We are a national postal operator. Our depots move goods between stations on standing racks and pallet stands, today with hand pallet trucks.
We invite designs for a heavy-load autonomous mobile robot that drives under a rack, lifts it and carries it away.

1. Carry 1,000 kg on a footprint of 1,200 x 800 mm. The load's centre may lie 100 mm off the middle of the deck in any direction, and 600 mm above it.
2. Our racks leave 310 mm of height under them and 1,000 mm between their legs, and are open at the sides. Lift them at least 20 mm off the floor within 10 s.
3. Turn on the spot inside a 1,550 mm circle.
4. Travel at 1.2 m/s fully loaded, on dry indoor concrete. Cross joints and square steps up to 5 mm, also when starting against one.
5. Weigh 300 kg at most, because of our goods lifts.
6. Work six hours on a charge: a third of the time driving loaded, a third driving empty, a third standing. Our chargers give 48 V and 30 A.
7. Work among people, to ISO 3691-4. It must notice people on all sides, and anyone must be able to stop it from either end.
8. A raised load must stay up if the power or the lifting drive fails.
9. If the robot fails under a loaded rack, depot staff must be able to set the rack down and push the robot out, with hand tools and a portable 24 V pack.
10. Depot staff do all repairs with hand tools, and spares must fit every robot delivered under the contract.
11. We will call off 200 robots a year.

## Design

**What the brief asks of the machine**

I size for 1,000 kg on a 300 kg robot: 12.75 kN on the floor. The hard cases are a load 100 mm off centre, a 5 mm step from rest, and a rack that stands only on the ends of the deck. Everything has to fit under 310 mm.

**Keeping the drive wheels on the floor**

1. *Two drive wheels amidships, four castors at the corners.* Different wheel speeds steer the robot, and it turns about its own middle. Over the bumpers it measures 1,246 x 886 mm and sweeps a circle of about 1,370 mm.

2. *Rockers, not springs.* On a rigid frame, one high spot lifts a drive wheel. Sprung drive wheels would need about 6 kN of spring force for grip under load. That is twice the empty robot's weight, so it would rise off its castors. Instead, each drive wheel shares a rocker with a rear castor, and a cross rocker joins the front castors. The arms fix the share: just under half of the weight is on the drive wheels, loaded or empty.

3. *Stability.* The pivots stand at x ±302.5, y 160 and at x 0, y −455. The slanted sides of their triangle are 201 mm from the middle, and its rear side is 160 mm from it. The off-centre load moves the common centre 80 mm (100 x 1,000/1,250). An emergency stop at 1.3 m/s² in a 0.5 m/s² curve adds at most 111 mm (1.39/9.81 x 782 mm height). That makes 191 mm, inside the slanted sides. The same stop in reverse passes the rear side: the frame then pitches onto its steel stops, and the drive wheels and rear castors carry it alone. The safety controller therefore bars reversing with the load over 50 mm aft (40 + 104 = 144 mm), which may cost extra turns. Two polyurethane buffers let the front axle take some of the roll, and steel stops end each rocker's travel at 3°.

4. *Pivots that weigh.* The three 30 mm pivot pins are bought load pins. The safety controller reads the load's weight and centre as the lift takes it up, and refuses a load outside the limits.

**Driving**

5. *Motor and reducer.* Rolling at an assumed 2% takes 255 N, and accelerating at 0.5 m/s² takes 650 N. On a 100 mm wheel radius that is 45 N m a wheel. A 2.4 N m motor through 25:1 at 90% gives 54 N m. At 3,000 rpm the robot runs at 1.26 m/s.

6. *The step.* With the load 100 mm forward, the front castors carry 5.2 kN. Climbing 5 mm on a 50 mm radius takes 0.48 of that, 2.5 kN. Peak torque of 160 N m a wheel pushes 3.2 kN. A drive wheel carrying 4.4 kN needs 4.4 kN x 31 mm = 136 N m to climb.

7. *Reducer inside a hollow spindle.* Two tapered roller bearings on the spindle carry the wheel, on both sides of its middle plane. The reducer's splined shaft floats in the hub's cap and passes only torque. A wheel hung on the reducer's shaft would put 4.4 kN across a 20 mm shaft.

**Lifting in a flat body**

8. *Four screws, one belt.* A scissor folded to 10° would need 9.8/tan 10° = 56 kN of push, and would fill the space of the battery. Four separately driven screws could tilt the rack if one stopped. One toothed belt therefore turns four Tr 26 x 3 screws together.

9. *Holding without a brake.* The lead angle is 2.2° (3/(π x 24.5)), and friction of 0.1 gives nearly 6°, so the screws lock themselves. The belt only moves the load.

10. *Lift torque.* Load and deck come to about 10.4 kN, at 1.75 N m per kN: 18 N m. The motor gives 1.91 x 16 x 0.92 = 28 N m. The belt pulls about 640 N; twelve teeth in mesh carry 1,260 N. The deck rises 60 mm in about 7 s.

11. *Screws that see no bending.* The deck lies on a 20 mm steel carriage, which rests on each nut's sleeve by one swivelling ball. Four 25 mm posts with self-aligning bushes take the side loads. With the rack on the deck's ends and off centre, one end of a rail takes 3.9 kN at 156 mm from its screw, and that moment runs on into the rail between the screws. Beside a post's 34 mm hole, 42 x 20 mm of steel is left, which makes 217 MPa, against 345 for S355 of this thickness. That takes the rack at the deck's end screws, and the deck reaches 154 mm further. By the same sum, a rack on its very edge makes over 400 MPa, which is too much unless the deck takes a good share of the bending. That share, the notch at the hole and fatigue are still to be worked out, and may ask for wider or thicker rails.

**People around it**

12. Two 275° safety scanners hang at opposite corners and look out through an open slot round the body. Each end has a stop button and a switching bumper. The lowered deck leaves 26 mm above the lid, which a finger survives, and a bellows closes the inside.

13. *Stranded under a rack.* A 24 V pack on the tail socket feeds the controls, so that the brakes can be released. For dead controls there is a locked switch among the buttons on the right flank: it feeds the pack's 24 V straight to the lift's brake, and in its second position to the wheels' brakes too. Without the pack it has no current. With the right side panel off, a long 5 mm key turns the lift gearbox: about 0.5 N m, and 320 turns for the full stroke.

**Power and wiring**

14. A 48 V, 40 Ah battery holds 1.92 kWh. The stated duty averages about 220 W with my rolling figure. Power cables run along the left and signals along the right, in trays above the rockers. Motor cables have slack for the rockers' swing.

**Making 200 a year**

At this volume I avoid dies and moulds.

- Frame and rockers: mostly laser-cut S355, tabbed or jigged, welded. The lift's eight seats are faced and bored in one set-up afterwards, because welding moves them.
- Spindles, hubs and caps: turned C45, with ground bearing seats.
- Sleeves and post feet: turned 6061. Bearing blocks: milled 6061.
- Covers: 2 mm 5052 sheet, laser cut, folded or rolled; those of the two ends are welded shells.
- Deck: routed from 12 mm 6061.
- Camera bezel and charge block: printed PA12.
- Bought: motors, reducers, bearings, castors, tyres, load pins, lift screws with nuts, belt, bellows, battery, sensors and switchgear.

**Assembly and service**

1. Weld, machine and coat the frame; fit the screw units, posts and lift motor.
2. Lower in the side rockers, push in their load pins, then fit gear motors and wheels.
3. Level the four nuts on a gauge, lay the belt in from below and tension it.
4. Fit the cross rocker, electronics, battery and harness, then covers and scanners.
5. Lay on the carriage and run the lift. Tighten the guide sleeves last, where they have found their place. Fit bellows and deck.

For service, ten screws free the deck. The battery and drives are then reached through the carriage, which stays aligned. Two flank hatches reach the fuses with a rack still on.

**Check against the brief**

1. Load: stability is met by calculation when driving forward, with at most 191 of 201 mm used in the worst stop. The carriage's strength stays open, as said above. An emergency stop in reverse with the load 100 mm aft would tip the frame onto its stops, hence the bar on reversing; stops in reverse are to be tested. In a straight forward stop with the load to one side, the lightly loaded drive wheel needs a friction of about 0.56, and in a curve more; both are to be tested. Above 0.62 that wheel slides, so before release the scanners' fields are set to cover the path measured with it sliding, which may cost speed.
2. Rack: size and time met. Height is 280 mm and width 886 mm; the deck rises to 340 mm in 7 s. Under a rack on the deck's ends I estimate 5.8 mm of sag, and in proportion about 9 mm at one corner with the load off centre. That leaves about 21 mm of lift there, so the 20 mm are to be tested; if they aren't reached, the carriage's rails must be made stiffer.
3. Turning: met, about 1,370 mm.
4. Speed: the motors give 1.26 m/s; whether the scanners' fields allow 1.2 m/s with a load is to be tested. Steps: torque suffices, grip is to be tested. With the load forward I estimate a needed friction of 0.62, the limit of these tyres on dry concrete. That leaves no reserve, so the computer takes such a load over the steps in its map tail first, where the thrust presses the drive wheels down: 2.1 kN of push on 5.4 kN needs a friction of about 0.39. If the robot stands nose first against a step, it backs off and turns. Starting against a step that way therefore stays open for such a load: it needs tyres with more grip, or your consent to the detour, which I have yet to ask for. 
5. Mass: planned at 250 kg; the parts add up to about 272 kg. Met either way, to be weighed.
6. Six hours: met on paper (220 W x 6 h = 1.32 of 1.92 kWh), to be tested. Charging at 48 V, 30 A: met, with a 40 A charge fuse.
7. ISO 3691-4: provided for, to be assessed. Stopping from either end: met, with a button at each. People on all sides: the scanners look all round the bare robot, but a carried rack's legs stand in their view, and the blind strips behind these are to be worked out, and may ask for more scanners.
8. Load stays up: met by the screws' own friction, nearly 6° against 2.2° of lead.
9. Rescue: with the belt whole, lowering is met as long as the controls can release the lift's brake. If they can't, the key would have to turn the motor against its brake, and the wheels' brakes would hold with 2 x 2.4 N m x 25/0.1 m = 1.2 kN, too much to push. The locked switch therefore feeds the pack's 24 V straight to the lift's brake, and only in its second position, for when the rack is down, to the wheels' brakes too. Releasing the brakes past a dead drive is to be tested, as is the push by hand. With a torn belt the key turns no screw; a way to turn the screws themselves by hand isn't in the model yet, and must be added. The many turns are the price of the self-locking screws.
10. Repairs: met for exchanging whole units. Missed for a single tyre, wheel bearing or pivot bush, which needs a press, so wheels and rockers are stocked complete. Whether that will do is a question to you, still unanswered. Spares fit every robot, since the wheel's shim and the guide sleeves' oversize holes take up the differences.
11. 200 a year: no process needs a die or mould, but the welding and machining hours for about four robots a week are not worked out yet.

design.py (build123d, millimetres) builds the pieces and their assembly, and ends with product, the parts list, where each made piece names the folder of its shop programs. Its other words: bodies: what moves as one, the first standing still; joins: how the copies of a body hold; joints: a tree, each at 0 in the pose drawn; stops: copies that meet at the end of a range; couples: gears, screws, belts and cables; rolls: how it runs on the floor; cables: drawn only; order: each copy with the way it comes from, and how far; show: about six seconds of the product at work; along: threaded on before the wire is fixed; slings: cloth or cord fast to two bodies; bends: pressed aside as the other moves; carries: the load of its use; yearly: how many are made in a year; spec: the ratings, loads, sizes and flows of such a product; drives: what moves each axis; tools: tool points with their payload; tolerances: datums, sizes and fits that matter, by piece. Part 1 of 4:

FILE: design.py
"""Underride mobile robot for 1,000 kg: two drive wheels and four castors on three rockers, and a deck on four self-locking screws."""
import functools
import math

from build123d import *


# ---- Plan and layers. The nose points to -y; the tail is the nose turned half round.
HALF_L, HALF_W = 610, 430
NOSE, FACET = 200, 18  # half the flat nose; slant of the facets beside it
CORNER_R, NOSE_R = 75, 100
SHOULDER = HALF_L - (HALF_W - NOSE) * math.tan(math.radians(FACET))
Z_BELLY, Z_RAIL, Z_SHELF, Z_SOFFIT, Z_LID, Z_TOP = 30, 60, 152, 197, 242, 280
SKIN, SEAM, FOLD_R = 2, 0.5, 2  # cover sheet, gap between covers, inner bend radius

# ---- Deck
DECK_T, DECK_EDGE_R = 12, 4
Z_DECK = Z_TOP - DECK_T
DECK_SIDE, DECK_END = (332, 380), (189, 456)  # screws along the sides and at the ends
DECK_RING, DECK_RING_N = 180, 8  # M6 holes for load fixtures
DECK_PLUG_SUNK = 4  # set screws shut those that aren't in use
DECK_BORE_D, DECK_BORE_H = 11, 6.5
DECK_THREAD = 10  # depth of the deck screws' blind threads in the carriage

# ---- Bellows between lid and deck; widths run outward from the lid's opening
LID_OPENING = [(348, 398), (228, 470)]  # ends of its slanted corner; it passes over the carriage
PLEAT_IN, PLEAT_OUT, PLEATS, PLEAT_WALL = 17, 33, 4, 3
SILL_W, TOP_FRAME, TOP_FRAME_LUG, LUG_SEAT_D = 25, (16, 30), 18, 28  # the frames that the bellows end on; the upper one's lugs lie in seats on the carriage
SILL_NUT_Y = 100

# ---- Covers and what stands in them
PANEL_HALF, Z_PANEL = 130, 225  # side panel over each drive wheel
PANEL_SCREW_Y, PANEL_SCREW_Z = 123, 122
WAIST_X, WAIST_END = 385, 350  # back wall of the scanning slot
WAIST_Y, WAIST_CORNER_X, WAIST_SCANNER = 490, 267, 64
RAIL_T, RAIL_END = 3, 390
BUMPER_OUT, BUMPER_H, BUMPER_END, BUMPER_CAP = 13, 24, 410, 32
Z_BUMPER = Z_RAIL - BUMPER_H / 2
Z_LIGHT, LIGHT_H, LIGHT_SIDE, LIGHT_FACET = 104, 12, 452, 128  # a light's ends: y on the side, distance along the facet
LENS_DEPTH, LENS_EAR = 6, 12
FITTING_FACET, Z_FITTING = 54, 104  # stop button and on/off switch, along the facet
CUP_D, CUP_DEPTH, LEGEND_T = 68, 18, 1
PANEL_HOLE = 22.3  # IEC 60947-5-1 mounting hole
BUTTON_Y, BUTTON_Z, BUTTON_PITCH = -264, 107, 62
BUTTON_PLATE, BUTTON_SCREWS = (232, 48), (106, 15.5)
BUTTON_FRAME, BUTTON_WINDOW, BUTTON_FRAME_T = (246, 64), (196, 34), 3
BRAKE_SWITCH_W, BRAKE_SWITCH_L = 28, 40  # locked switch between two of the buttons
Z_CAMERA, CAMERA_MOUTH, CAMERA_THROAT, CAMERA_DEPTH = 100, (118, 68), (104, 64), 35
CAMERA, CAMERA_SCREW, CAMERA_RISE = (90, 25, 25), 22.5, 4
BEZEL_FOOT = (72, 40)
SCANNER_X, SCANNER_Y = 366, 492
SCANNER_W, SCANNER_FRONT, SCANNER_BACK, SCANNER_H, SCANNER_HOOD = 92, 46, 50, 74, 78
SCANNER_BASE_H, SCANNER_BODY_H, Z_SCANNER_PLUG = 8, 30, -20
SCANNER_SCREWS, SCANNER_JACKS, SCANNER_GAP = [(-30, -18), (30, -18), (0, 28)], [(-30, -30), (30, -30), (0, 40)], 2  # three screws pull and three push, to level the scan plane
CAP_SIDE, CAP_FACET, CAP_HALF, CAP_BACK = 440, 136, 81, 40  # corner cap over each scanner
CAP_CUT_FACET, CAP_CUT_ANGLE, Z_CAP_CUT = 179, 5, 233
CAP_SCREWS = [(u, v) for u in (-64, 64) for v in (-4, 26)]
Z_CHARGE, CHARGE_WINDOW, CHARGE_PAD, CHARGE_PITCH = 96, (124, 46), (44, 34, 6), 64
TAIL_FITTING_X, RESCUE_X, CHARGE_SOCKET_D, M12_HOLE = 145, 95, 30, 12.5  # main switch and charging socket, and the socket for a 24 V pack
DOOR_Y, DOOR_Z, DOOR_OPENING, DOOR, DOOR_SCREWS = 245, 97, (190, 92), (226, 108), (104, 36)  # two hatches in the left flank, before the fuses
VENT_PITCH, VENT_N, VENT = 12, 14, (56, 5)  # in each hatch

# ---- Frame
BASE_T, PLATE, THIN, TAB_PLAY = 6, 10, 8, 0.2
Z_BASE = Z_BELLY + BASE_T
WEB_X, BOX_Y, Z_BOX = 255, 352, 172  # inner face of the webs; end and top of the box
Z_BRIDGE, BRIDGE_Y, BRIDGE_WINDOW = 80, 55, (250, 200)
TAB, WEB_TABS, BULKHEAD_TAB, BRIDGE_TABS = 30, (150, 290), 170, (100, 300)
MOTOR_GATE = (92, 112)  # window in each web, at least 5 mm clear of the reducer with the rocker on its stops
WEB_WINDOW_Y, WEB_WINDOW = 255, (80, 50)
WHEEL_WELL, CASTOR_WELL = (297, 216), 200  # the wheel's notch in the base plate: from x, and its length; the castor's opening
POST_D, SIDE_POST, END_POST = 16, (358, 300), (130, 479)
SCANNER_POST_X, SCANNER_POST, SCANNER_POST_SCREW = 204, (80, 120, 15), 28
Z_POST_BOLTS = (126, 158)
BELLY_Y, BELLY_COVER = 204, (510, 300)
BELT_DOOR_Y, BELT_DOOR, PULLEY_DOOR_XY, PULLEY_DOOR = 290, (476, 96), (140, 140), (180, 156)  # openings under the pulleys and the belt, to change it
BELLY_SCREWS = [(x, y) for x in (-246, 246) for y in (-134, 0, 134)]
PANEL_POST_W, Z_PANEL_POST = 24, 146
FAN_X, FAN_Z, FAN_HOLE, FAN_PITCH = 110, 126, 76, 71.5  # 80 mm fan frame
ARCH_X, ARCH_W, ARCH_H, ARCH_SLANT, ARCH_FOOT, ARCH_SCREWS = 341, 80, 180, 50, 17, (25, 119.5)  # mudguard over each tyre
SPLASH_WALL, SPLASH_SCREWS, FRONT_WALL, REAR_WALL = (156, 112, 20), (40, -12), (344, 351), (161, 431)  # between each castor and the switchgear

# ---- Rockers and castors
TRACK, WHEEL_D, WHEEL_W = 680, 200, 70
Z_AXLE = WHEEL_D / 2
CASTOR_X, CASTOR_Y, CASTOR_H, CASTOR_D, CASTOR_TRAIL = 280, 455, 120, 100, 38
CASTOR_PLATE, CASTOR_BOLTS = (130, 90, 6), (52.5, 30)
ROCKER_T, ROCKER_X, ROCKER_EYE, ROCK = 20, 295, 72, 3  # ROCKER_X: outer face
PIVOT_Y, Z_PIVOT = 160, 105  # the drive wheels carry half of the weight
Z_STOP, ROCKER_NOSE, ROCKER_TAIL, CROSS_BELLY, ROCKER_TOE = 66, -106, 345, 172, 10  # top of the steel stops; ends of the rockers' bellies
SIDE_STOPS, CROSS_STOP_X, CROSS_STOP = (330, -95), 160, (118, 64)  # y of the stops under tail and nose; length and height of those under the cross rocker
SIDE_WINDOW, Z_ROCKER_WINDOW = (280, 114, 46), 122  # y, length and height of the side rocker's window
BUFFER_X, BUFFER, BUFFER_SQUEEZE = 112, (40, 40), 0.5  # the cross rocker's springs
Z_BUFFER = Z_BASE + BUFFER[1] - BUFFER_SQUEEZE
PIN_D, PIN_PLAY, PIN_OUT, PIN_LEAD = 30, 0.04, 20, 13  # a load pin's head stands out of its lug, and has the lead on top
BOSS_D, BOSS_L, BUSH_D, BUSH_L, BUSH_FLANGE = 50, 70, 34, 26, 2  # ISO 3547 flanged bush
FORK = BOSS_L / 2 + BUSH_FLANGE + 0.5  # half the gap between two lugs
PIVOT_X = WEB_X + PLATE + FORK
LUG_R, RIB_H, RIB_X = 32, 27, 26
KEEPER, KEEPER_BITE, KEEPER_SCREW = (60, 22, 5), 5, (20, -23)

# ---- Drive unit; heights run outward along the axle
TAPER_D, TAPER_OD, TAPER_W, TAPER_GAP = 90, 125, 23, 3  # bearing 32918
SEAL_D, SEAL_W = 100, 12  # DIN 3760 seal 100 x 125 x 12
SPINDLE_FLANGE, SPINDLE_PILOT, SPINDLE_PCD, SPINDLE_SEAT = 8, 8, 122, 23
SPINDLE_L = SPINDLE_SEAT + 2 * TAPER_W + TAPER_GAP
SPINDLE_BORE, RING_T, RING_PCD = 42, 4, 66
SHIM_T, CONE_SEAT = 0.5, TAPER_D - 0.02  # the shim is chosen in steps of 0.05 to set the bearings' play
SPINDLE_END = SPINDLE_L - SHIM_T
HUB_D, HUB_W, HUB_PCD, DRIVE_CAP_T, DRIVE_BOSS = 160, 69, 142, 6, (38, 29)
HUB_LIP = (148, 168, 3)  # bore, outside and width of the shoulder that the tyre is pressed against
HUB_START = TRACK / 2 - WHEEL_W / 2 - ROCKER_X
HUB_SHOULDER, HUB_BORE, TYRE_SEAT = SPINDLE_SEAT + TAPER_W - HUB_START, TAPER_OD - 0.04, HUB_D + 0.09  # press fits of the cups and the tyre
REDUCER_FACE, REDUCER_D, REDUCER_L = 39, 80, 110
REDUCER_PILOT, REDUCER_PCD, REDUCER_SHAFT, SHAFT_L = 60, 70, 20, 40  # output face of an 80 mm planetary reducer
SPLINES, SPLINE_ROOT, SPLINE_W, SPLINE_L = 6, 16, 4, 32  # ISO 14 spline 6 x 16 x 20
SPLINE_FLOAT, SPLINE_PLAY, END_CAP = 0.5, 0.15, (28, 4)  # the cap's bore is wider on both diameters and on the flanks
SHORT_KEY = 18
DRIVE_MOTOR = dict(frame=80, length=150, pilot=70, pcd=90, shaft=19, screw=6, key=6)  # 750 W servo flange

# ---- Lift
STROKE, LEAD = 60, 3
SCREW_X, SCREW_Y, GUIDE_Y, SCREW_D, GUIDE_D = 200, 300, 190, 26, 25  # ISO 2904 thread Tr 26 x 3, whose lead angle of 2.2 degrees locks itself
NUT_D, NUT_FLANGE, NUT_PCD, NUT_L, GUIDE_BUSH_L = 40, 62, 51, 51, 59  # flanged bronze nut, and plain bush of the LMF25 size
NUT_FLANGE_T, GUIDE_FLANGE_T, NUT_SCREW, GUIDE_SCREW = 10, 8, 6, 5
Z_NUT, Z_SLEEVE, SLEEVE_BORE, CARRIAGE_T = 134, 148, 34, 20  # upper face of the nut's flange and of the bush's
Z_CARRIAGE = Z_DECK - CARRIAGE_T
CARRIAGE_RAIL, CARRIAGE_ARM, CARRIAGE_END_ARM, CARRIAGE_BOSS, CARRIAGE_OVER = 44, 24, 38, 76, 10
SLEEVE_HOLE, SLEEVE_COUNTERBORE = 7, (12, 7)  # each guide sleeve finds its place within 0.5 before its screws are tightened
NUT_GAP, THRUST_PLATE, BALL_END = 2, (40, 6), (16, 20)  # the carriage lies on each nut's sleeve by one swivelling ball
SHOULDER_SCREW, SHOULDER_FLOAT = (8, 12), 1  # ISO 7379; two keep each nut from turning, and leave it free to tilt and shift
Z_NUT_TOP = Z_CARRIAGE - NUT_GAP
SHOULDER_HOLE, SHOULDER_COUNTERBORE = SHOULDER_SCREW[0] + 2 * SHOULDER_FLOAT, (16, Z_DECK - Z_NUT_TOP - SHOULDER_SCREW[1] + SHOULDER_FLOAT)
SEAT_CUT, SEAT_RIM, SPIGOT_PLAY = 1, 4, 0.05  # the eight seats are faced and bored in one set-up after welding
Z_SEAT = Z_BRIDGE - SEAT_CUT
THRUST_D, THRUST_OD, THRUST_W = 20, 47, 14  # bearing 7204
BLOCK, BLOCK_H, BLOCK_SPIGOT, BLOCK_LIP, BLOCK_BOLT, BLOCK_CAP_T = 76, 31, (64, 5), 41, 29, 4
Z_THRUST = Z_SEAT + BLOCK_H - 2 * THRUST_W
SCREW_END_D, Z_SCREW_END, Z_SCREW_TOP = 17, 39, 238
FOOT_D, FOOT_T, FOOT_BOSS, FOOT_PCD, FOOT_PILOT, PAD_T = 70, 11, 38, 56, (30, 4), 10
Z_PAD = Z_SLEEVE - GUIDE_FLANGE_T - PAD_T
Z_POST_TOP = Z_SLEEVE - GUIDE_FLANGE_T + GUIDE_BUSH_L + STROKE
STOP_DISC = (32, 6)
TEETH, BELT_W, BELT_BACK, PULLEY_D, Z_BELT = 36, 25, 1.5, 56, 40  # AT5 belt
Z_PULLEY, PULLEY_H, PULLEY_HUB, SET_SCREW_H, Z_PULLEY_KEY = Z_BELT - 2.5, 34.5, 34, 15, 56
IDLERS, IDLER_D = [(5, -155), (-40, 0)], 62  # the belt's back asks for 60 at least; the first idler wraps it 120 degrees round the motor's pulley
IDLER_BEARING, IDLER_FOOT, IDLER_GAP, IDLER_WASHER = (17, 40, 12), 3, 3, (21, 8.4, 4)  # bearing 6203 with C3 play
IDLER_SEAT = IDLER_BEARING[1] - 0.02  # ISO 286 fit N6 for the outer rings, which turn under the belt's pull
IDLER_PIN_L, IDLER_PIN_TAPS = IDLER_FOOT + 2 * IDLER_BEARING[2] + IDLER_GAP - 0.5, (16, 10)
LIFT_MOTOR_XY, MOTOR_PLATE, MOTOR_SLIDE = (185, -102), (122, 92, 5), 14
MOTOR_SLOTS = [(x, y) for x in (-45, -17) for y in (-38, 38)]  # inboard of the carriage's rail, so that a key reaches them from above
DRAW_X, DRAW_Y, DRAW_Z, DRAW_FLANGE = 58, -38, 26, 36  # the screw that draws the motor plate toward the web, from the gearbox's axis and the bridge
GEARBOX_D, GEARBOX_AXIS, GEARBOX_REACH, GEARBOX_PILOT, GEARBOX_PCD = 60, 70, 65, 40, 52
HAND_KEY, HAND_HOLE = 5, 16  # hexagon in the far end of the gearbox's input shaft, and the way to it through the web
LIFT_MOTOR = dict(frame=60, length=155, pilot=50, pcd=70, shaft=14, screw=4, key=5)  # 600 W servo flange
SWITCH_T, SWITCH_Y, SWITCH_SLIDE, SWITCH_SCREWS = 3, 140, 6, [(218, 116), (236, 116)]
Z_SWITCHES = [Z_SLEEVE - GUIDE_FLANGE_T / 2 + lift for lift in (0, STROKE)]
SWITCH_NOSE = GUIDE_Y - SWITCH_Y - NUT_FLANGE / 2 - 2

# ---- Electrics
BATTERY, BATTERY_Y, STRAP_W, STRAP_Y, STRAP_BOLT = (300, 270, 140), 197, 28, (105, 245), 160.5
STRAP_END, STRAP_PAD_T, STRAP_SQUEEZE = 168, 3, 0.6
CLINCH_HOLE = 5.4  # M4 self-clinching nut
WAY_Y, WAY_L, WAY_SCREW, WAY_X, WAY_H, WAY_LIFT = 122, 444, 210, (238, 300), 36, 15  # cable tray over each rocker
SHIELD_Y = -(SCREW_Y + GUIDE_Y) / 2  # the harness crosses each side of the lift between its two front sleeves
COLLAR_D, COLLAR_WALL, COLLAR_H, SHIELD_T, SHIELD_END, SHIELD_SCREW = 75, 2, 53, 3, 268, 60
DRIVE_TRAY_T, TIE_Y, SERVO_PITCH, SERVO_SCREWS = 8, 62, 166, (64, 30)
TRAY_T, TRAY_X, TRAY_Y, TRAY_STEP, TRAY_EAR = 6, 160, (-338, -62), (-36, -154), (-182, -144)
TRAY_SCREWS = [(-140, -163), (140, -163), (-151, -325), (68, -325)]
COMPUTER_XY, COMPUTER_SCREWS = (-40, -279), (96, 45)  # its ports look aft, with 73 mm of room for plugs and fingers
CONVERTER_XY, CONVERTER_SCREWS = (-109, -105), (66, 25)
BOARD_XY, BOARD, BOARD_SCREWS, BOARD_LIFT = (112, -252), (76, 160, 1.6), [(x, y) for x in (-33, 33) for y in (-75, 0, 75)], 8
BOARD_PLUGS = [(x, y) for x in (-29, 29) for y in (-60, -40, -20, 20, 40, 60)] + [(0, -70), (0, 70)]
RAIL_Y, RAIL_Z, RAIL_L, RAIL_SCREW = -243, 105, 184, 85  # EN 60715 rail 35 x 7.5
FUSES_XY, DIODES_XY, CHOPPER_XY, FUSE_SCREW = [(-395, 188), (-395, 301)], [(-6, 515), (65, 452)], (-390, -205), 48  # main and charge fuse; the pads' diode and the socket's
RELAY_XY, RELAY_SCREW, CHOPPER_SCREW = (-36, 452), 32, 58
CHARGE_FOOT, CHARGE_WALL, PAD_SPACER_D = (82, 30), 12, 12
MAIN_SWITCH_BODY, SWITCH_BLOCK = 60, 30  # cubes
BRACKET_T, PILLAR_L, PILLAR_WASHER_T = 8, 85, 3
Z_BRACKET = Z_LID - SKIN - BRACKET_T
ANTENNA_D, ANTENNA_H, ANTENNA_Y = 46, 12, -385  # outside the left flank and the tail, no prouder than the bumpers

# ---- ISO metric screws
PITCH = {3: 0.5, 4: 0.7, 5: 0.8, 6: 1, 8: 1.25, 10: 1.5, 12: 1.75, 16: 2}
CLEAR = {3: 3.4, 4: 4.5, 5: 5.5, 6: 6.6, 8: 9, 10: 11}
CAP_HEAD = {3: (5.5, 2.5), 4: (7, 3), 5: (8.5, 4), 6: (10, 5), 8: (13, 6), 10: (16, 8)}  # across, key
BUTTON_HEAD = {3: (5.7, 2), 4: (7.6, 2.5), 5: (9.5, 3), 6: (10.5, 4)}
SUNK_HEAD = 2.24  # x d

# ---- Patterns and paths
FLIP, HALF_TURN = Rot(180, 0, 0), Rot(0, 0, 180)
BOTH_ENDS = [Location(), HALF_TURN]
UP, DOWN = (Align.CENTER, Align.CENTER, Align.MIN), (Align.CENTER, Align.CENTER, Align.MAX)


def four(x, y):
    return [(x, -y), (-x, -y), (x, y), (-x, y)]


def ring(pcd, count, start=0):
    turns = [math.radians(start + 360 * k / count) for k in range(count)]
    return [(pcd / 2 * math.cos(t), pcd / 2 * math.sin(t)) for t in turns]


def around(centres, points):
    return [(cx + x, cy + y) for cx, cy in centres for x, y in points]


def at(points, z=0, turn=Location()):
    return [Pos(x, y, z) * turn for x, y in points]


def on(frames, places):
    return [frame * place for frame in frames for place in places]


def facet(along, side=1):
    """The point of the nose's right (1) or left (-1) facet at that distance from the flat."""
    return side * (NOSE + along * math.cos(math.radians(FACET))), along * math.sin(math.radians(FACET)) - HALF_L


def facing(x, y, z, turn):
    """A frame on an upright face: y up, z outward; turn 0 looks to the nose, 90 to the button side."""
    return Pos(x, y, z) * Rot(0, 0, turn) * Rot(90, 0, 0)


def end_path(start, stop):
    """The outline round the nose, from y = -start on the left to y = -stop on the right, as corners with their radii."""
    return [(-HALF_W, -start), (-HALF_W, -SHOULDER, CORNER_R), (-NOSE, -HALF_L, NOSE_R), (NOSE, -HALF_L, NOSE_R), (HALF_W, -SHOULDER, CORNER_R), (HALF_W, -stop)]


def corner_path(along, stop):
    return [facet(along), (HALF_W, -SHOULDER, CORNER_R), (HALF_W, -stop)]


COVER_END, FOLD = PANEL_HALF + SEAM, FOLD_R + SKIN
SKIRT_PATH, RAIL_PATH = end_path(COVER_END, COVER_END), end_path(RAIL_END, RAIL_END)
BAND_PATH = [*SKIRT_PATH[:4], facet(CAP_FACET - SEAM)]
CAP_PATH = corner_path(CAP_FACET, CAP_SIDE)
LINER_PATH = [(-WAIST_X, -COVER_END), (-WAIST_X, -WAIST_END, FOLD), (-WAIST_CORNER_X, -WAIST_Y, FOLD), (SCANNER_X - WAIST_SCANNER, -WAIST_Y, FOLD),
              (SCANNER_X, WAIST_SCANNER - WAIST_Y, FOLD), (WAIST_X, -COVER_END)]
PANEL_PATH = [(HALF_W, Z_BELLY), (HALF_W, Z_SHELF, FOLD), (WAIST_X, Z_SHELF, FOLD_R), (WAIST_X, Z_SOFFIT, FOLD_R), (HALF_W, Z_SOFFIT, FOLD), (HALF_W, Z_PANEL)]
LID_PATH = [(HALF_W, Z_PANEL + SEAM), (HALF_W, Z_LID, FOLD), (-HALF_W, Z_LID, FOLD), (-HALF_W, Z_PANEL + SEAM)]
TRAY_HALF, STRAP_HALF, STRAP_H = BATTERY[1] / 2 + SKIN + FOLD_R, BATTERY[0] / 2 + SKIN + SEAM, BATTERY[2] + STRAP_PAD_T - STRAP_SQUEEZE + SKIN
BATTERY_TRAY_PATH = [(-TRAY_HALF, 22), (-TRAY_HALF, 0, FOLD), (TRAY_HALF, 0, FOLD), (TRAY_HALF, 22)]
STRAP_PATH = [(STRAP_END, SKIN), (STRAP_HALF, SKIN, FOLD_R), (STRAP_HALF, STRAP_H, FOLD), (-STRAP_HALF, STRAP_H, FOLD), (-STRAP_HALF, SKIN, FOLD_R), (-STRAP_END, SKIN)]
WAY_PATH = [(WAY_X[0], WAY_H), (WAY_X[0], 0, FOLD), (WAY_X[1], 0, FOLD), (WAY_X[1], WAY_H)]
SWITCH_PATH = [(-38, 0), (0, 0, 2 * SWITCH_T), (0, Z_SWITCHES[1] + 16 - Z_BRIDGE)]
MOTOR_PLATE_PATH = [(DRAW_X - MOTOR_PLATE[0], 0), (DRAW_X, 0, 2 * MOTOR_PLATE[2]), (DRAW_X, DRAW_FLANGE)]
ARCH_HALF = WHEEL_WELL[1] / 2 + SKIN
ARCH_SIDE = [(ARCH_HALF + ARCH_FOOT, SKIN), (ARCH_HALF, SKIN, FOLD_R), (ARCH_HALF, ARCH_H - ARCH_SLANT, FOLD), (ARCH_HALF - ARCH_SLANT, ARCH_H, FOLD)]
ARCH_PATH = ARCH_SIDE + [(-y, *rest) for y, *rest in ARCH_SIDE[::-1]]
SPLASH_PATH = [(-SPLASH_WALL[2], 0), (0, 0, FOLD), (0, SPLASH_WALL[1])]

CASTORS, SCREWS, GUIDES = four(CASTOR_X, CASTOR_Y), four(SCREW_X, SCREW_Y), four(SCREW_X, GUIDE_Y)
POSTS = four(*SIDE_POST) + four(*END_POST)
DECK_SCREWS = four(*DECK_SIDE) + [(DECK_SIDE[0], 0), (-DECK_SIDE[0], 0)] + four(*DECK_END)
NUT_SCREWS, FOOT_SCREWS, BLOCK_BOLTS = ring(NUT_PCD, 4, 45), ring(FOOT_PCD, 4, 45), four(BLOCK_BOLT, BLOCK_BOLT)
CARRIAGE_SCREWS, SHOULDER_SCREWS = around(GUIDES, NUT_SCREWS), around(SCREWS, NUT_SCREWS[::2])
FAN_SCREWS = four(FAN_PITCH / 2, FAN_PITCH / 2)
FAN_HOLES, BUFFERS = [(FAN_X, FAN_Z), (-FAN_X, FAN_Z)], [(BUFFER_X, -CASTOR_Y), (-BUFFER_X, -CASTOR_Y)]
DECK_FIXTURES = ring(DECK_RING, DECK_RING_N, 180 / DECK_RING_N)
KEEPER_SCREWS = [(side * KEEPER_SCREW[0], KEEPER_SCREW[1]) for side in (1, -1)]
PIN_GLAND = Pos(0, PIN_D / 2 + 3, FORK + PLATE + PIN_LEAD) * Rot(-90, 0, 0)
STRAP_BOLTS = [(side * STRAP_BOLT, y) for y in STRAP_Y for side in (1, -1)]
TIE_BOLTS = four(WEB_X + PLATE / 2, TIE_Y)
WEB_RAIL_SCREWS = [(RAIL_Y + side * RAIL_SCREW, RAIL_Z) for side in (1, -1)]
WEB_TIE_TAPS, WEB_PILLAR_TAPS, WEB_SHIELD_TAPS = [[Pos(middle + side * y, Z_BOX, PLATE / 2) * Rot(-90, 0, 0) for side in (1, -1)]
                                                  for middle, y in ((0, TIE_Y), (WAY_Y, WAY_SCREW), (SHIELD_Y, SHIELD_SCREW))]
DRAW_TAP = (LIFT_MOTOR_XY[1] + DRAW_Y, Z_BRIDGE + DRAW_Z)
POST_BOLTS = [(side * SCANNER_POST_SCREW, z - Z_BRACKET) for z in Z_POST_BOLTS for side in (1, -1)]
POST_BOLT_TAPS = around([(SCANNER_POST_X, Z_BRACKET)], POST_BOLTS)
SCANNER_POST_TAPS = [Pos(side * SCANNER_POST_SCREW, 0, SCANNER_POST[2] / 2) * Rot(-90, 0, 0) for side in (1, -1)]
BRACKET_SCREWS = [(SCANNER_POST_X + side * SCANNER_POST_SCREW, -BOX_Y - SCANNER_POST[2] / 2) for side in (1, -1)]
WAY_SCREWS, SHIELD_SCREWS = [[(WEB_X + PLATE / 2, side * y) for side in (1, -1)] for y in (WAY_SCREW, SHIELD_SCREW)]
COLLARS = [(SCREW_X, side * (SCREW_Y - GUIDE_Y) / 2) for side in (1, -1)]
SERVOS = [(k * SERVO_PITCH, 0) for k in (-1, 0, 1)]
BUTTONS = [(k * BUTTON_PITCH, 0) for k in (-1, 0, 1)]
BRAKE_SWITCH_XY = (BUTTON_PITCH / 2, 0)
BEZEL_SCREWS = [(side * BEZEL_FOOT[0], BEZEL_FOOT[1] - HALF_L) for side in (1, -1)]
CHARGE_SCREWS = [(side * CHARGE_FOOT[0], HALF_L - CHARGE_FOOT[1]) for side in (1, -1)]
CHARGE_PADS = [(side * CHARGE_PITCH / 2, 0) for side in (1, -1)]
FUSE_SCREWS = around(FUSES_XY, [(0, FUSE_SCREW), (0, -FUSE_SCREW)]) + around(DIODES_XY, [(FUSE_SCREW, 0), (-FUSE_SCREW, 0)])
RELAY_SCREWS = around([RELAY_XY], [(RELAY_SCREW, 0), (-RELAY_SCREW, 0)])
CHOPPER_SCREWS = around([CHOPPER_XY], [(0, CHOPPER_SCREW), (0, -CHOPPER_SCREW)])
FLOOR_SCREWS = FUSE_SCREWS + RELAY_SCREWS + CHOPPER_SCREWS + BEZEL_SCREWS + CHARGE_SCREWS
SPLASH_FEET = [(side * SPLASH_SCREWS[0], SPLASH_SCREWS[1]) for side in (1, -1)]
ARCHES = at([(ARCH_X, 0), (-ARCH_X, 0)], Z_BASE)
SPLASH_WALLS = at(four(*FRONT_WALL)[:2], Z_BASE, HALF_TURN) + [Pos(side * REAR_WALL[0], REAR_WALL[1], Z_BASE) * Rot(0, 0, -90 * side) for side in (1, -1)]
SCANNER = Pos(SCANNER_X, -SCANNER_Y) * Rot(0, 0, 45)  # its -y looks out of the corner


def in_plan(frames, points):
    return [tuple(place.position)[:2] for place in on(frames, at(points))]


def at_scanner(points):
    return in_plan([SCANNER], points)


def turned_round(points):
    return points + [(-x, -y) for x, y in points]


SCANNER_LID_SCREWS = at_scanner([(-92, 8), (92, 40)])
LID_SCREWS, LID_NUTS = turned_round(SCANNER_LID_SCREWS), four(SIDE_POST[0], SILL_NUT_Y)
GUARD_SCREWS = in_plan(SPLASH_WALLS, SPLASH_FEET) + in_plan(ARCHES, four(*ARCH_SCREWS))
BELLY_TAPS = turned_round(around([(0, BELLY_Y)], BELLY_SCREWS))


# ---- Sketches and features that several pieces share
def shifted(path, by):
    """The same path of corners, that far to its left."""
    points, out = [Vector(*corner[:2]) for corner in path], []
    ways = [(b - a).normalized() for a, b in zip(points, points[1:])]
    for k, (corner, point) in enumerate(zip(path, points)):
        before, after = ways[max(k - 1, 0)], ways[min(k, len(ways) - 1)]
        new = point + Vector(-before.Y - after.Y, before.X + after.X) * (by / (1 + before.dot(after)))
        out.append((new.X, new.Y, *[r - by * math.copysign(1, before.cross(after).Z) for r in corner[2:]]))
    return out


def rounded(corners):
    """A closed outline through corners (x, y) or (x, y, radius)."""
    with BuildSketch() as sketch:
        with BuildLine():
            Polyline(*[corner[:2] for corner in corners], close=True)
        make_face()
        for x, y, *radius in corners:
            if radius:
                fillet(sketch.vertices().sort_by_distance((x, y, 0))[0], *radius)
    face = sketch.face()
    return Sketch([face if face.normal_at().Z > 0 else -face])


def strip(path, thickness, inset=0):
    """A wall of that thickness on the left of a path."""
    return rounded(shifted(path, inset) + shifted(path, inset + thickness)[::-1])


@functools.cache
def outline(inset=0):
    nose = shifted(SKIRT_PATH, inset)[1:-1]
    return rounded(nose + [(-x, -y, r) for x, y, r in nose])


def lid_opening(out=0):
    (side, shoulder), (nose, end) = LID_OPENING
    half = shifted([(-side, 0), (-side, -shoulder), (-nose, -end), (nose, -end), (side, -shoulder), (side, 0)], -out)[1:-1]
    return rounded(turned_round(half))


def section(steps):
    """Half section of a turned piece, from corners (diameter, height) or (diameter, height, chamfer)."""
    with BuildSketch(Plane.XZ) as sketch:
        Polygon(*[(d / 2, z) for d, z, *_ in steps], align=None)
        for d, z, *size in steps:
            if size:
                chamfer(sketch.vertices().sort_by_distance((d / 2, z, 0))[0], *size)
    return sketch.sketch


def holes(points, d):
    with Locations(*points):
        Circle(d / 2, mode=Mode.SUBTRACT)


def windows(points, width, height, radius=0):
    with Locations(*points):
        RectangleRounded(width, height, radius, mode=Mode.SUBTRACT) if radius else Rectangle(width, height, mode=Mode.SUBTRACT)


def drill(places, d, depth):
    with Locations(*places):
        Cylinder(d / 2, depth, align=DOWN, mode=Mode.SUBTRACT)


def tap(places, d, depth):
    """A blind thread, with the core hole three pitches deeper."""
    drill(places, d, depth)
    drill(places, round(d - PITCH[d], 1), depth + 3 * PITCH[d])


def countersink(places, d, depth):
    drill(places, CLEAR[d], depth)
    with Locations(*places):
        Cone(0, SUNK_HEAD * d / 2, SUNK_HEAD * d / 2, align=DOWN, mode=Mode.SUBTRACT)


def block(x, y, z, width, length, height, mode=Mode.ADD):
    with Locations((x, y, z)):
        Box(width, length, height, align=UP, mode=mode)


def boss(x, y, z, d, height, mode=Mode.ADD):
    with Locations((x, y, z)):
        Cylinder(d / 2, height, align=UP, mode=mode)


def keyseat(d, width, z, length):
    """A DIN 6885 seat on the +x side of a shaft, for a square key that stands 0.4 of its width proud."""
    with BuildSketch(Plane.YZ.offset(d / 2 - 0.6 * width)) as seat:
        with Locations((0, z)):
            SlotOverall(length, width, rotation=90)
    extrude(seat.sketch, width, mode=Mode.SUBTRACT)


def keyway(d, width, z, length):
    block(d / 4 + 0.2 * width + 0.2, 0, z, d / 2 + 0.4 * width + 0.4, width, length, Mode.SUBTRACT)


def spline(root, outside, width):
    with BuildSketch() as sketch:
        with PolarLocations(0, SPLINES):
            Rectangle(outside, width, align=(Align.MIN, Align.CENTER))
        Circle(outside / 2, mode=Mode.INTERSECT)
        Circle(root / 2)
    return sketch.sketch


def camera_window(width, height):
    with BuildSketch() as sketch:
        Circle(width / 2)
        Rectangle(width, height, mode=Mode.INTERSECT)
        fillet(sketch.vertices(), 3)
    return sketch.sketch


# ---- Frame: laser-cut plates, tabbed together and welded
def make_base_plate():
    with BuildPart() as part:
        with BuildSketch():
            add(outline(RAIL_T))
            holes(CASTORS, CASTOR_WELL)
            windows([(HALF_W, 0), (-HALF_W, 0)], 2 * (HALF_W - WHEEL_WELL[0]), WHEEL_WELL[1], 20)
            windows([(ROCKER_X, 0), (-ROCKER_X, 0)], 2 * ROCKER_T + 8, 2 * ROCKER_EYE - 24, 12)
            windows([point for y in WEB_TABS for point in four(WEB_X + PLATE / 2, y)], PLATE + TAB_PLAY, TAB + TAB_PLAY)
            windows(four(BULKHEAD_TAB, BOX_Y - THIN / 2), TAB + TAB_PLAY, THIN + TAB_PLAY)
            windows(turned_round([(0, BELT_DOOR_Y)]), *BELT_DOOR, 30)
            windows(four(*PULLEY_DOOR_XY), *PULLEY_DOOR, 30)
            holes(POSTS, POST_D + TAB_PLAY)
            holes(FLOOR_SCREWS + GUARD_SCREWS + BELLY_TAPS, 5)
        extrude(amount=BASE_T)
        countersink(at(IDLERS + BUFFERS, 0, FLIP), 8, BASE_T)
    return part.part


def make_belly_cover():
    with BuildPart() as part:
        with BuildSketch():
            RectangleRounded(*BELLY_COVER, 10)
            holes(BELLY_SCREWS, CLEAR[5])
        extrude(amount=SKIN)
    return part.part


def make_web():
    with BuildPart() as part:
        with BuildSketch():
            with Locations((0, Z_BASE)):
                Rectangle(2 * BOX_Y, Z_BOX - Z_BASE, align=UP[1:])
            with Locations(*[(side * y, Z_BASE) for y in WEB_TABS for side in (1, -1)]):
                Rectangle(TAB, BASE_T - 1, align=DOWN[1:])
            windows([(0, Z_AXLE)], *MOTOR_GATE, 18)
            windows([(side * y, Z_BRIDGE - THIN / 2) for y in BRIDGE_TABS for side in (1, -1)], TAB + TAB_PLAY, THIN + TAB_PLAY)
            windows([(WEB_WINDOW_Y, Z_ROCKER_WINDOW)], *WEB_WINDOW, 12)
            holes([(PIVOT_Y, Z_PIVOT)], PIN_D)
            holes(WEB_RAIL_SCREWS, 5)
            holes([DRAW_TAP], 6)
            holes([(LIFT_MOTOR_XY[1], GEARBOX.position.Z + GEARBOX_AXIS)], HAND_HOLE)
        extrude(amount=PLATE)
        tap(WEB_TIE_TAPS, 6, 12)
        tap(WEB_PILLAR_TAPS + WEB_SHIELD_TAPS, 5, 10)
    return part.part


def make_bulkhead():
    with BuildPart() as part:
        with BuildSketch():
            with Locations((0, Z_BASE)):
                Rectangle(2 * WEB_X, Z_BOX - Z_BASE, align=UP[1:])
            with Locations((BULKHEAD_TAB, Z_BASE), (-BULKHEAD_TAB, Z_BASE)):
                Rectangle(TAB, BASE_T - 1, align=DOWN[1:])
            holes(FAN_HOLES, FAN_HOLE)
            holes(around(FAN_HOLES, FAN_SCREWS), 4)
            windows([(-SCREW_X, FAN_Z)], 64, 56, 12)
            holes(POST_BOLT_TAPS, 6)
        extrude(amount=THIN)
    return part.part


def at_end(points, end):
    return [point for point in points if point[1] * end > 0]


def block_seat():
    with BuildSketch() as sketch:
        RectangleRounded(BLOCK + SEAT_RIM, BLOCK + SEAT_RIM, 11)
    return sketch.sketch


def bridge(end):
    """What both bridges share: they carry the lift's screws and posts above the belt."""
    inner, outer, screws, guides = BRIDGE_Y, BOX_Y - THIN, at_end(SCREWS, end), at_end(GUIDES, end)
    with BuildPart() as part:
        with BuildSketch():
            with Locations((0, end * (inner + outer) / 2)):
                Rectangle(2 * WEB_X, outer - inner)
            with Locations(*[(side * WEB_X, end * y) for y in BRIDGE_TABS for side in (1, -1)]):
                Rectangle(2 * THIN, TAB)
            windows([(0, end * (inner + outer) / 2)], *BRIDGE_WINDOW, 20)
            holes(screws, BLOCK_SPIGOT[0])
            holes(guides, FOOT_PILOT[0])
            holes(around(screws, BLOCK_BOLTS) + around(guides, FOOT_SCREWS), 6)
        extrude(amount=THIN)
        for seat in at(screws, THIN):
            extrude(seat * block_seat(), -SEAT_CUT, mode=Mode.SUBTRACT)
        drill(at(guides, THIN), FOOT_D + SEAT_RIM, SEAT_CUT)
    return part.part


def make_front_bridge():
    with BuildPart() as part:
        add(bridge(-1))
        with BuildSketch():
            with Locations(LIFT_MOTOR_XY):
                SlotCenterToCenter(MOTOR_SLIDE, PULLEY_D + 3)
        extrude(amount=THIN, mode=Mode.SUBTRACT)
        drill(at(around([LIFT_MOTOR_XY], MOTOR_SLOTS), THIN), 6, THIN)
        drill(at(TRAY_SCREWS, THIN), 5, THIN)
    return part.part


def make_rear_bridge():
    with BuildPart() as part:
        add(bridge(1))
        drill(at(STRAP_BOLTS, THIN), 6, THIN)
        drill(at(SWITCH_SCREWS, THIN), 5, THIN)
    return part.part


def make_pivot_lug():
    foot = Z_BASE - Z_PIVOT
    with BuildPart() as part:
        with BuildSketch():
            add(rounded([(-LUG_R, foot), (LUG_R, foot), (LUG_R, LUG_R, 25), (-LUG_R, LUG_R, 25)]))
            holes([(0, 0)], PIN_D)
            holes(KEEPER_SCREWS, 6)
        extrude(amount=PLATE)
    return part.part


def make_pivot_rib():
    with BuildPart() as part:
        with BuildSketch():
            Rectangle(2 * FORK, RIB_H, align=UP[1:])
        extrude(amount=PLATE)
    return part.part


def make_nose_gusset():
    reach = CASTOR_Y - FORK - PLATE - BOX_Y
    with BuildPart() as part:
        with BuildSketch():
            Polygon((0, 0), (0, Z_BOX - Z_BASE - 20), (-10, Z_BOX - Z_BASE - 20), (-reach, 2 * RIB_H), (-reach, 0), align=None)
        extrude(amount=PLATE, dir=(0, 0, 1))
    return part.part


def make_rocker_stop():
    with BuildPart() as part:
        with BuildSketch():
            Rectangle(WHEEL_WELL[0] - WEB_X - PLATE, Z_STOP - Z_BASE, align=UP[1:])
        extrude(amount=PLATE)
    return part.part


def make_cross_stop():
    """It reaches out from the front bulkhead to under the cross rocker."""
    (reach, root), tip = CROSS_STOP, Z_STOP - Z_BASE
    with BuildPart() as part:
        with BuildSketch():
            Polygon((0, 0), (0, root), (-10, root), (2 * ROCKER_T - reach, tip), (-reach, tip), (-reach, 0), align=None)
        extrude(amount=PLATE, dir=(0, 0, 1))
    return part.part


def make_scanner_post(stock=0):
    """Heights from its top, the scanner's datum. It is screwed to the bulkhead once the frame has been machined."""
    width, height, thickness = SCANNER_POST
    with BuildPart() as part:
        with BuildSketch():
            with Locations((0, stock)):
                Rectangle(width, height + stock, align=DOWN[1:])
        extrude(amount=thickness)
        if not stock:
            countersink(at(POST_BOLTS, thickness), 6, thickness)
            tap(SCANNER_POST_TAPS, 8, 14)
    return part.part


def make_bumper_rail():
    with BuildPart() as part:
        extrude(strip(RAIL_PATH, RAIL_T), Z_RAIL - Z_BELLY)
        drill([facing(HALF_W, -BUMPER_END - BUMPER_CAP / 2, Z_BUMPER - Z_BELLY, 90)], 8, RAIL_T)
    return part.part


def make_cover_post():
    height = Z_SHELF - SKIN - Z_BELLY
    with BuildPart() as part:
        Cylinder(POST_D / 2, height, align=UP)
        tap([Pos(0, 0, height)], 5, 10)
    return part.part


def make_panel_post():
    with BuildPart() as part:
        with BuildSketch():
            Rectangle(PANEL_POST_W, Z_PANEL_POST - Z_BASE, align=UP[1:])
            holes([(0, PANEL_SCREW_Z - Z_BASE)], 5)
        extrude(amount=PLATE)
    return part.part


def make_wheel_arch():
    with BuildPart() as part:
        extrude(Plane.YZ * strip(ARCH_PATH, SKIN), ARCH_W / 2, both=True)
        drill(at(four(*ARCH_SCREWS), SKIN), CLEAR[5], SKIN)
    return part.part


def make_splash_wall():
    with BuildPart() as part:
        extrude(Plane.YZ * strip(SPLASH_PATH, SKIN), SPLASH_WALL[0] / 2, both=True)
        drill(at(SPLASH_FEET, SKIN), CLEAR[5], SKIN)
    return part.part


# ---- Rockers
def belly(reach):
    """Height of a rocker's underside that far from its pivot: it slopes so as to land flat on the stops."""
    slant = math.radians(ROCK)
    return Z_PIVOT - (Z_PIVOT - Z_STOP) / math.cos(slant) + abs(reach) * math.tan(slant)


def make_side_rocker():
    top, toe, heel = Z_AXLE + ROCKER_EYE, CASTOR_Y - ROCKER_TOE, CASTOR_Y - CASTOR_PLATE[1] / 2
    with BuildPart() as part:
        with BuildSketch():
            add(rounded([(ROCKER_NOSE, belly(ROCKER_NOSE - PIVOT_Y), 5), (PIVOT_Y, belly(0)), (ROCKER_TAIL, belly(ROCKER_TAIL - PIVOT_Y), 10), (heel - 25, CASTOR_H, 20), (heel, CASTOR_H),
                         (heel, CASTOR_H + PLATE), (toe, CASTOR_H + PLATE), (toe, CASTOR_H + 25), (heel - 5, top, 20), (0, top), (ROCKER_NOSE, CASTOR_H, 10)]))
            with Locations((0, Z_AXLE)):
                Circle(ROCKER_EYE)
            with Locations((PIVOT_Y, Z_PIVOT)):
                Circle(BOSS_D / 2 + ROCKER_T)
            holes([(0, Z_AXLE)], TAPER_D)
            holes(around([(0, Z_AXLE)], ring(SPINDLE_PCD, 6)), 8)
            holes([(PIVOT_Y, Z_PIVOT)], BOSS_D + TAB_PLAY)
            windows([(SIDE_WINDOW[0], Z_ROCKER_WINDOW)], *SIDE_WINDOW[1:], 20)
        extrude(amount=ROCKER_T)
    return part.part


def make_cross_rocker():
    top, toe, heel = Z_AXLE + ROCKER_EYE - 5, CASTOR_X - ROCKER_TOE, CASTOR_X - CASTOR_PLATE[0] / 2
    half = [(CROSS_BELLY, belly(CROSS_BELLY), 10), (heel - 12, CASTOR_H, 10), (heel, CASTOR_H), (heel, CASTOR_H + PLATE), (toe, CASTOR_H + PLATE), (toe, CASTOR_H + 22), (heel - 10, top, 40)]
    with BuildPart() as part:
        with BuildSketch():
            add(rounded([(0, belly(0))] + half + [(-x, *rest) for x, *rest in half[::-1]]))
            with Locations((0, Z_PIVOT)):
                Circle(BOSS_D / 2 + ROCKER_T)
            holes([(0, Z_PIVOT)], BOSS_D + TAB_PLAY)
            windows([(x, Z_BUFFER - BUFFER[1] / 2) for x, _ in BUFFERS], BUFFER[0] + 10, BUFFER[1], 3)
        extrude(amount=ROCKER_T)
    return part.part


def make_pivot_boss():
    with BuildPart() as part:
        revolve(section([(BUSH_D, -BOSS_L / 2, 1), (BOSS_D, -BOSS_L / 2, 1), (BOSS_D, BOSS_L / 2, 1), (BUSH_D, BOSS_L / 2, 1)]), Axis.Z)
    return part.part


def make_castor_pad():
    with BuildPart() as part:
        with BuildSketch():
            RectangleRounded(*CASTOR_PLATE[:2], 8)
            holes(four(*CASTOR_BOLTS), 10)
        extrude(amount=PLATE)
    return part.part


def make_load_pin():
    """It is the rocker's pivot, and weighs what the rocker carries."""
    start, slot, d = -FORK - PLATE, FORK + PLATE, PIN_D - PIN_PLAY
    with BuildPart() as part:
        revolve(section([(0, start), (d, start, 1.5), (d, slot + PIN_OUT, 1), (0, slot + PIN_OUT)]), Axis.Z)
        with BuildSketch(Plane.YZ):
            with Locations((KEEPER_BITE - PIN_D, slot + KEEPER[2] / 2)):
                RectangleRounded(PIN_D, KEEPER[2] + 0.2, 0.5)
        extrude(amount=PIN_D, both=True, mode=Mode.SUBTRACT)
        with Locations(PIN_GLAND):
            Cylinder(4, 6, align=DOWN)
    return part.part


def make_buffer():
    d, height = BUFFER
    with BuildPart() as part:
        revolve(section([(0, 0), (d, 0), (d, height, 2), (0, height)]), Axis.Z)
        drill([FLIP], 8, 12)
    return part.part


def make_pin_keeper():
    with BuildPart() as part:
        with BuildSketch():
            with Locations((0, KEEPER_BITE - PIN_D / 2 - 0.3)):
                RectangleRounded(KEEPER[0], KEEPER[1] + 2, 3, align=DOWN[1:])
            holes(KEEPER_SCREWS, CLEAR[6])
        extrude(amount=KEEPER[2])
    return part.part


def make_pivot_bush():
    with BuildPart() as part:
        revolve(section([(PIN_D + 0.04, BUSH_FLANGE - BUSH_L), (BUSH_D + 0.06, BUSH_FLANGE - BUSH_L, 0.6), (BUSH_D + 0.06, 0), (42, 0), (42, BUSH_FLANGE), (PIN_D + 0.04, BUSH_FLANGE, 0.6)]), Axis.Z)
    return part.part


def make_castor_plate():
    with BuildPart() as part:
        with BuildSketch():
            RectangleRounded(*CASTOR_PLATE[:2], 8)
            holes(four(*CASTOR_BOLTS), CLEAR[10])
        extrude(amount=-CASTOR_PLATE[2])
        boss(0, 0, -16, 60, 10)
    return part.part


def make_castor_fork():
    axle = CASTOR_D / 2 - CASTOR_H
    with BuildPart() as part:
        revolve(section([(0, -18), (82, -18, 2), (82, -6.2), (60.2, -6.2), (60.2, -16.1), (0, -16.1)]), Axis.Z)
        with BuildSketch(Plane.YZ):
            add(rounded([(-34, -18), (CASTOR_TRAIL - 12, axle - 20, 16), (CASTOR_TRAIL + 22, axle - 20, 16), (38, -18)]))
            holes([(CASTOR_TRAIL, axle)], 17.1)
        extrude(amount=8, both=True)
    return part.part


def make_castor_wheels():
    half = [(17, 8.2), (30, 8.2), (30, 12), (76, 12), (76, 10), (CASTOR_D, 10, 2), (CASTOR_D, 35, 2), (76, 35), (76, 30), (30, 30), (30, 35), (0, 35)]
    with BuildPart() as part:
        revolve(section(half + [(d, -z, *edge) for d, z, *edge in half[::-1]]), Axis.Z)
    return part.part

# ---- Drive unit
def make_spindle():
    with BuildPart() as part:
        revolve(section([(REDUCER_D + 1, -SPINDLE_PILOT, 0.5), (TAPER_D - 0.03, -SPINDLE_PILOT, 1), (TAPER_D - 0.03, 0), (2 * ROCKER_EYE, 0, 0.5), (2 * ROCKER_EYE, SPINDLE_FLANGE, 0.5),
                         (SEAL_D, SPINDLE_FLANGE), (SEAL_D, SPINDLE_SEAT, 0.8), (CONE_SEAT, SPINDLE_SEAT), (CONE_SEAT, SPINDLE_END, 1), (SPINDLE_BORE, SPINDLE_END, 0.5),
                         (SPINDLE_BORE, REDUCER_FACE + 4), (REDUCER_PILOT + 0.03, REDUCER_FACE + 4), (REDUCER_PILOT + 0.03, REDUCER_FACE, 0.5), (REDUCER_D + 1, REDUCER_FACE)]), Axis.Z)
        countersink(at(ring(SPINDLE_PCD, 6), SPINDLE_FLANGE), 8, SPINDLE_FLANGE)
        drill(at(ring(REDUCER_PCD, 4, 45), SPINDLE_L), CLEAR[6], SPINDLE_L - REDUCER_FACE)
        drill(at(ring(REDUCER_PCD, 4, 45), SPINDLE_L), 11, SPINDLE_L - REDUCER_FACE - 12)
        tap(at(ring(RING_PCD, 4), SPINDLE_END), 5, 10)
    return part.part


def make_wheel_hub():
    inside, outside, lip = HUB_LIP
    with BuildPart() as part:
        revolve(section([(HUB_BORE, 0, 1), (inside, 0), (inside, -lip, 0.5), (outside, -lip, 0.5), (outside, 0, 0.5), (TYRE_SEAT, 0), (TYRE_SEAT, HUB_W, 1),
                         (HUB_BORE, HUB_W, 1), (HUB_BORE, HUB_SHOULDER + TAPER_GAP), (118, HUB_SHOULDER + TAPER_GAP), (118, HUB_SHOULDER), (HUB_BORE, HUB_SHOULDER)]), Axis.Z)
        tap(at(ring(HUB_PCD, 6), HUB_W), 6, 12)
    return part.part


def make_clamp_ring():
    with BuildPart() as part:
        with BuildSketch():
            Circle(SEAL_D / 2)
            holes([(0, 0)], SPINDLE_BORE)
        extrude(amount=RING_T)
        countersink(at(ring(RING_PCD, 4), RING_T), 5, RING_T)
    return part.part


def make_bearing_shim():
    with BuildPart() as part:
        with BuildSketch():
            Circle(TAPER_D / 2 - 2)
            holes([(0, 0)], SPINDLE_BORE + 2)
            holes(ring(RING_PCD, 4), CLEAR[5] + 1)
        extrude(amount=SHIM_T)
    return part.part


def cap_spline():
    return spline(SPLINE_ROOT + SPLINE_FLOAT, REDUCER_SHAFT + SPLINE_FLOAT, SPLINE_W + SPLINE_PLAY)


def make_drive_cap():
    """It floats on the reducer's spline, so that only torque passes and the taper bearings carry the wheel."""
    # Its face closes the hub with liquid gasket, which isn't drawn
    (d, length), (recess, depth), bore = DRIVE_BOSS, END_CAP, SPLINE_ROOT + SPLINE_FLOAT
    with BuildPart() as part:
        revolve(section([(bore, -length, 0.5), (d, -length, 1), (d, -2), (HUB_BORE - 0.05, -2, 0.5), (HUB_BORE - 0.05, 0), (HUB_D - 2, 0, 0.5),
                         (HUB_D - 2, DRIVE_CAP_T, 0.5), (recess, DRIVE_CAP_T, 0.5), (recess, DRIVE_CAP_T - depth), (bore, DRIVE_CAP_T - depth)]), Axis.Z)
        countersink(at(ring(HUB_PCD, 6), DRIVE_CAP_T), 6, DRIVE_CAP_T)
        extrude(cap_spline(), length, both=True, mode=Mode.SUBTRACT)
    return part.part


def make_end_cap():
    d, height = END_CAP
    with BuildPart() as part:
        revolve(section([(0, -1.5), (d - 3, -1.5), (d - 3, -height), (d + 0.2, -height, 0.5), (d + 0.2, 0), (0, 0)]), Axis.Z)
    return part.part


def make_tyre():
    with BuildPart() as part:
        revolve(section([(HUB_D, 0, 1), (WHEEL_D, 0, 4), (WHEEL_D, WHEEL_W, 4), (HUB_D, WHEEL_W, 1)]), Axis.Z)
    return part.part


def make_taper_cone():
    with BuildPart() as part:
        revolve(section([(TAPER_D, 0, 0.5), (104, 0), (104, 2), (117, 3), (109, TAPER_W - 2), (98, TAPER_W), (TAPER_D, TAPER_W, 0.5)]), Axis.Z)
    return part.part


def make_taper_cup():
    with BuildPart() as part:
        revolve(section([(116.4, 5), (TAPER_OD, 5, 0.5), (TAPER_OD, TAPER_W, 0.5), (109.2, TAPER_W), (109.2, TAPER_W - 2)]), Axis.Z)
    return part.part


def make_hub_seal():
    with BuildPart() as part:
        revolve(section([(106, 0), (TAPER_OD, 0), (TAPER_OD, SEAL_W, 0.5), (121, SEAL_W), (121, 2), (108, 2), (104, 9), (SEAL_D - 0.8, 9), (SEAL_D - 0.8, 8)]), Axis.Z)
    return part.part


def make_reducer():
    motor = DRIVE_MOTOR
    with BuildPart() as part:
        block(0, 0, -REDUCER_L, motor["frame"], motor["frame"], 28)
        chamfer(part.edges().filter_by(Axis.Z), 3)
        boss(0, 0, -REDUCER_L, REDUCER_D, REDUCER_L)
        boss(0, 0, 0, REDUCER_PILOT, 3)
        revolve(section([(0, 3), (25.1, 3), (25.1, -20), (56, -20), (56, -70), (38.1, -70), (38.1, 4 - REDUCER_L), (motor["pilot"], 4 - REDUCER_L), (motor["pilot"], -REDUCER_L), (0, -REDUCER_L)]), Axis.Z, mode=Mode.SUBTRACT)
        drill(at(ring(REDUCER_PCD, 4, 45)), 6, 12)
        drill(at(ring(motor["pcd"], 4, 45), -REDUCER_L, FLIP), motor["screw"], 14)
    return part.part


def make_reducer_output():
    with BuildPart() as part:
        revolve(section([(0, -50), (55, -50), (55, -20.1), (25, -20.1), (25, 4), (REDUCER_SHAFT, 4), (REDUCER_SHAFT, SHAFT_L - SPLINE_L), (0, SHAFT_L - SPLINE_L)]), Axis.Z)
        extrude(Pos(0, 0, SHAFT_L) * spline(SPLINE_ROOT, REDUCER_SHAFT, SPLINE_W), -SPLINE_L)
        chamfer(part.faces().sort_by(Axis.Z)[-1].edges(), 0.5)
    return part.part


def make_reducer_input():
    bore, start = DRIVE_MOTOR["shaft"], 6 - REDUCER_L
    with BuildPart() as part:
        revolve(section([(bore, start, 0.5), (38, start), (38, -69.9), (44, -69.9), (44, -66), (14, -66), (14, -50.1), (0, -50.1), (0, start + 30), (bore, start + 30)]), Axis.Z)
        keyway(bore, DRIVE_MOTOR["key"], start, 30)
    return part.part


def make_servo_motor(frame, length, pilot, pcd, screw, shaft, **_):
    """Stator with its brake and encoder; the two sockets are on the back."""
    with BuildPart() as part:
        with BuildSketch():
            RectangleRounded(frame, frame, 5)
            holes(ring(pcd, 4, 45), CLEAR[screw])
        extrude(amount=-8)
        with BuildSketch(Plane.XY.offset(-8)):
            Rectangle(frame, frame)
            windows(four(frame / 2, frame / 2), 0.4 * frame, 0.4 * frame, 4)
        extrude(amount=-0.6 * length)
        boss(0, 0, 8 - length, 0.9 * frame, length - 16)
        boss(0, 0, 0, pilot, 3)
        boss(-0.2 * frame, 0.2 * frame, -length, 18, 8)
        boss(0.2 * frame, 0.2 * frame, -length, 14, 8)
        boss(0, 0, -0.6 * length, frame / 2 + 1, 0.6 * length - 14, Mode.SUBTRACT)
        boss(0, 0, 20 - length, shaft + 0.1, length, Mode.SUBTRACT)
    return part.part


def make_servo_rotor(frame, length, shaft, key, **_):
    with BuildPart() as part:
        revolve(section([(0, 20.1 - length), (shaft, 20.1 - length), (shaft, 0.1 - 0.6 * length), (frame / 2, 0.1 - 0.6 * length), (frame / 2, -14.1), (shaft, -14.1),
                         (shaft, shaft + 16, 1), (0, shaft + 16)]), Axis.Z)
        keyseat(shaft, key, shaft + 4, SHORT_KEY)
    return part.part


def make_key(width, length):
    with BuildPart() as part:
        with BuildSketch(Plane.YZ.offset(-0.6 * width)):
            SlotOverall(length, width, rotation=90)
        extrude(amount=width)
    return part.part


# ---- Lift
def make_lift_screw():
    """Heights from the lower bearing's underside."""
    # Its thread is drawn plain, at the major diameter
    end, top = Z_SCREW_END - Z_THRUST, Z_SCREW_TOP - Z_THRUST
    with BuildPart() as part:
        revolve(section([(0, end), (SCREW_END_D, end, 0.5), (SCREW_END_D, -10), (THRUST_D, -10, 1), (THRUST_D, 2 * THRUST_W), (SCREW_D, 2 * THRUST_W), (SCREW_D, top, 1.5), (0, top)]), Axis.Z)
        keyseat(SCREW_END_D, 5, Z_PULLEY_KEY - Z_THRUST, SHORT_KEY)
    return part.part


def make_flanged_sleeve(shaft, flange, length, screw, rocking=0):
    """Lift nut or guide bush, from the flange's upper face."""
    # The bush's liner rocks in its housing, and is drawn as a bore that opens toward both ends
    bore, top = shaft + 0.04, length - flange
    waist = [(bore, top - 0.3 * length), (bore, 0.3 * length - flange)] if rocking else []
    with BuildPart() as part:
        revolve(section([(bore + rocking, -flange, 0.5), (NUT_FLANGE, -flange, 0.5), (NUT_FLANGE, 0), (NUT_D - 0.02, 0), (NUT_D - 0.02, top, 1), (bore + rocking, top, 0.5), *waist]), Axis.Z)
        drill(at(NUT_SCREWS), CLEAR[screw], flange)
    return part.part


def lift_sleeve(height, screw, top_screws):
    seat = GUIDE_BUSH_L - GUIDE_FLANGE_T + 1
    with BuildPart() as part:
        revolve(section([(NUT_D + 0.02, 0, 0.5), (NUT_FLANGE, 0, 0.5), (NUT_FLANGE, height, 1), (SLEEVE_BORE, height, 0.5), (SLEEVE_BORE, seat), (NUT_D + 0.02, seat)]), Axis.Z)
        tap(at(top_screws, height), 6, 14)
        tap(at(NUT_SCREWS, 0, FLIP), screw, 14)
    return part.part


def make_nut_sleeve():
    height, (d, depth) = Z_NUT_TOP - Z_NUT, THRUST_PLATE
    with BuildPart() as part:
        add(lift_sleeve(height, NUT_SCREW, NUT_SCREWS[::2]))
        drill([Pos(0, 0, height)], d + 0.3, depth)
        chamfer(part.edges().filter_by(GeomType.CIRCLE).group_by(Axis.Z)[-1].sort_by(SortBy.RADIUS)[-2], 0.5)
    return part.part


def make_thrust_plate():
    with BuildPart() as part:
        with BuildSketch():
            Circle(THRUST_PLATE[0] / 2)
        extrude(amount=THRUST_PLATE[1])
    return part.part


def make_ball_end_screw():
    """Heights from the ball's flat."""
    d, length = BALL_END
    with BuildPart() as part:
        revolve(section([(0, 0), (10, 0), (11.5, 1.5), (d, 1.5, 1), (d, length, 1), (0, length)]), Axis.Z)
        socket(length, d / 2, 6)
    return part.part
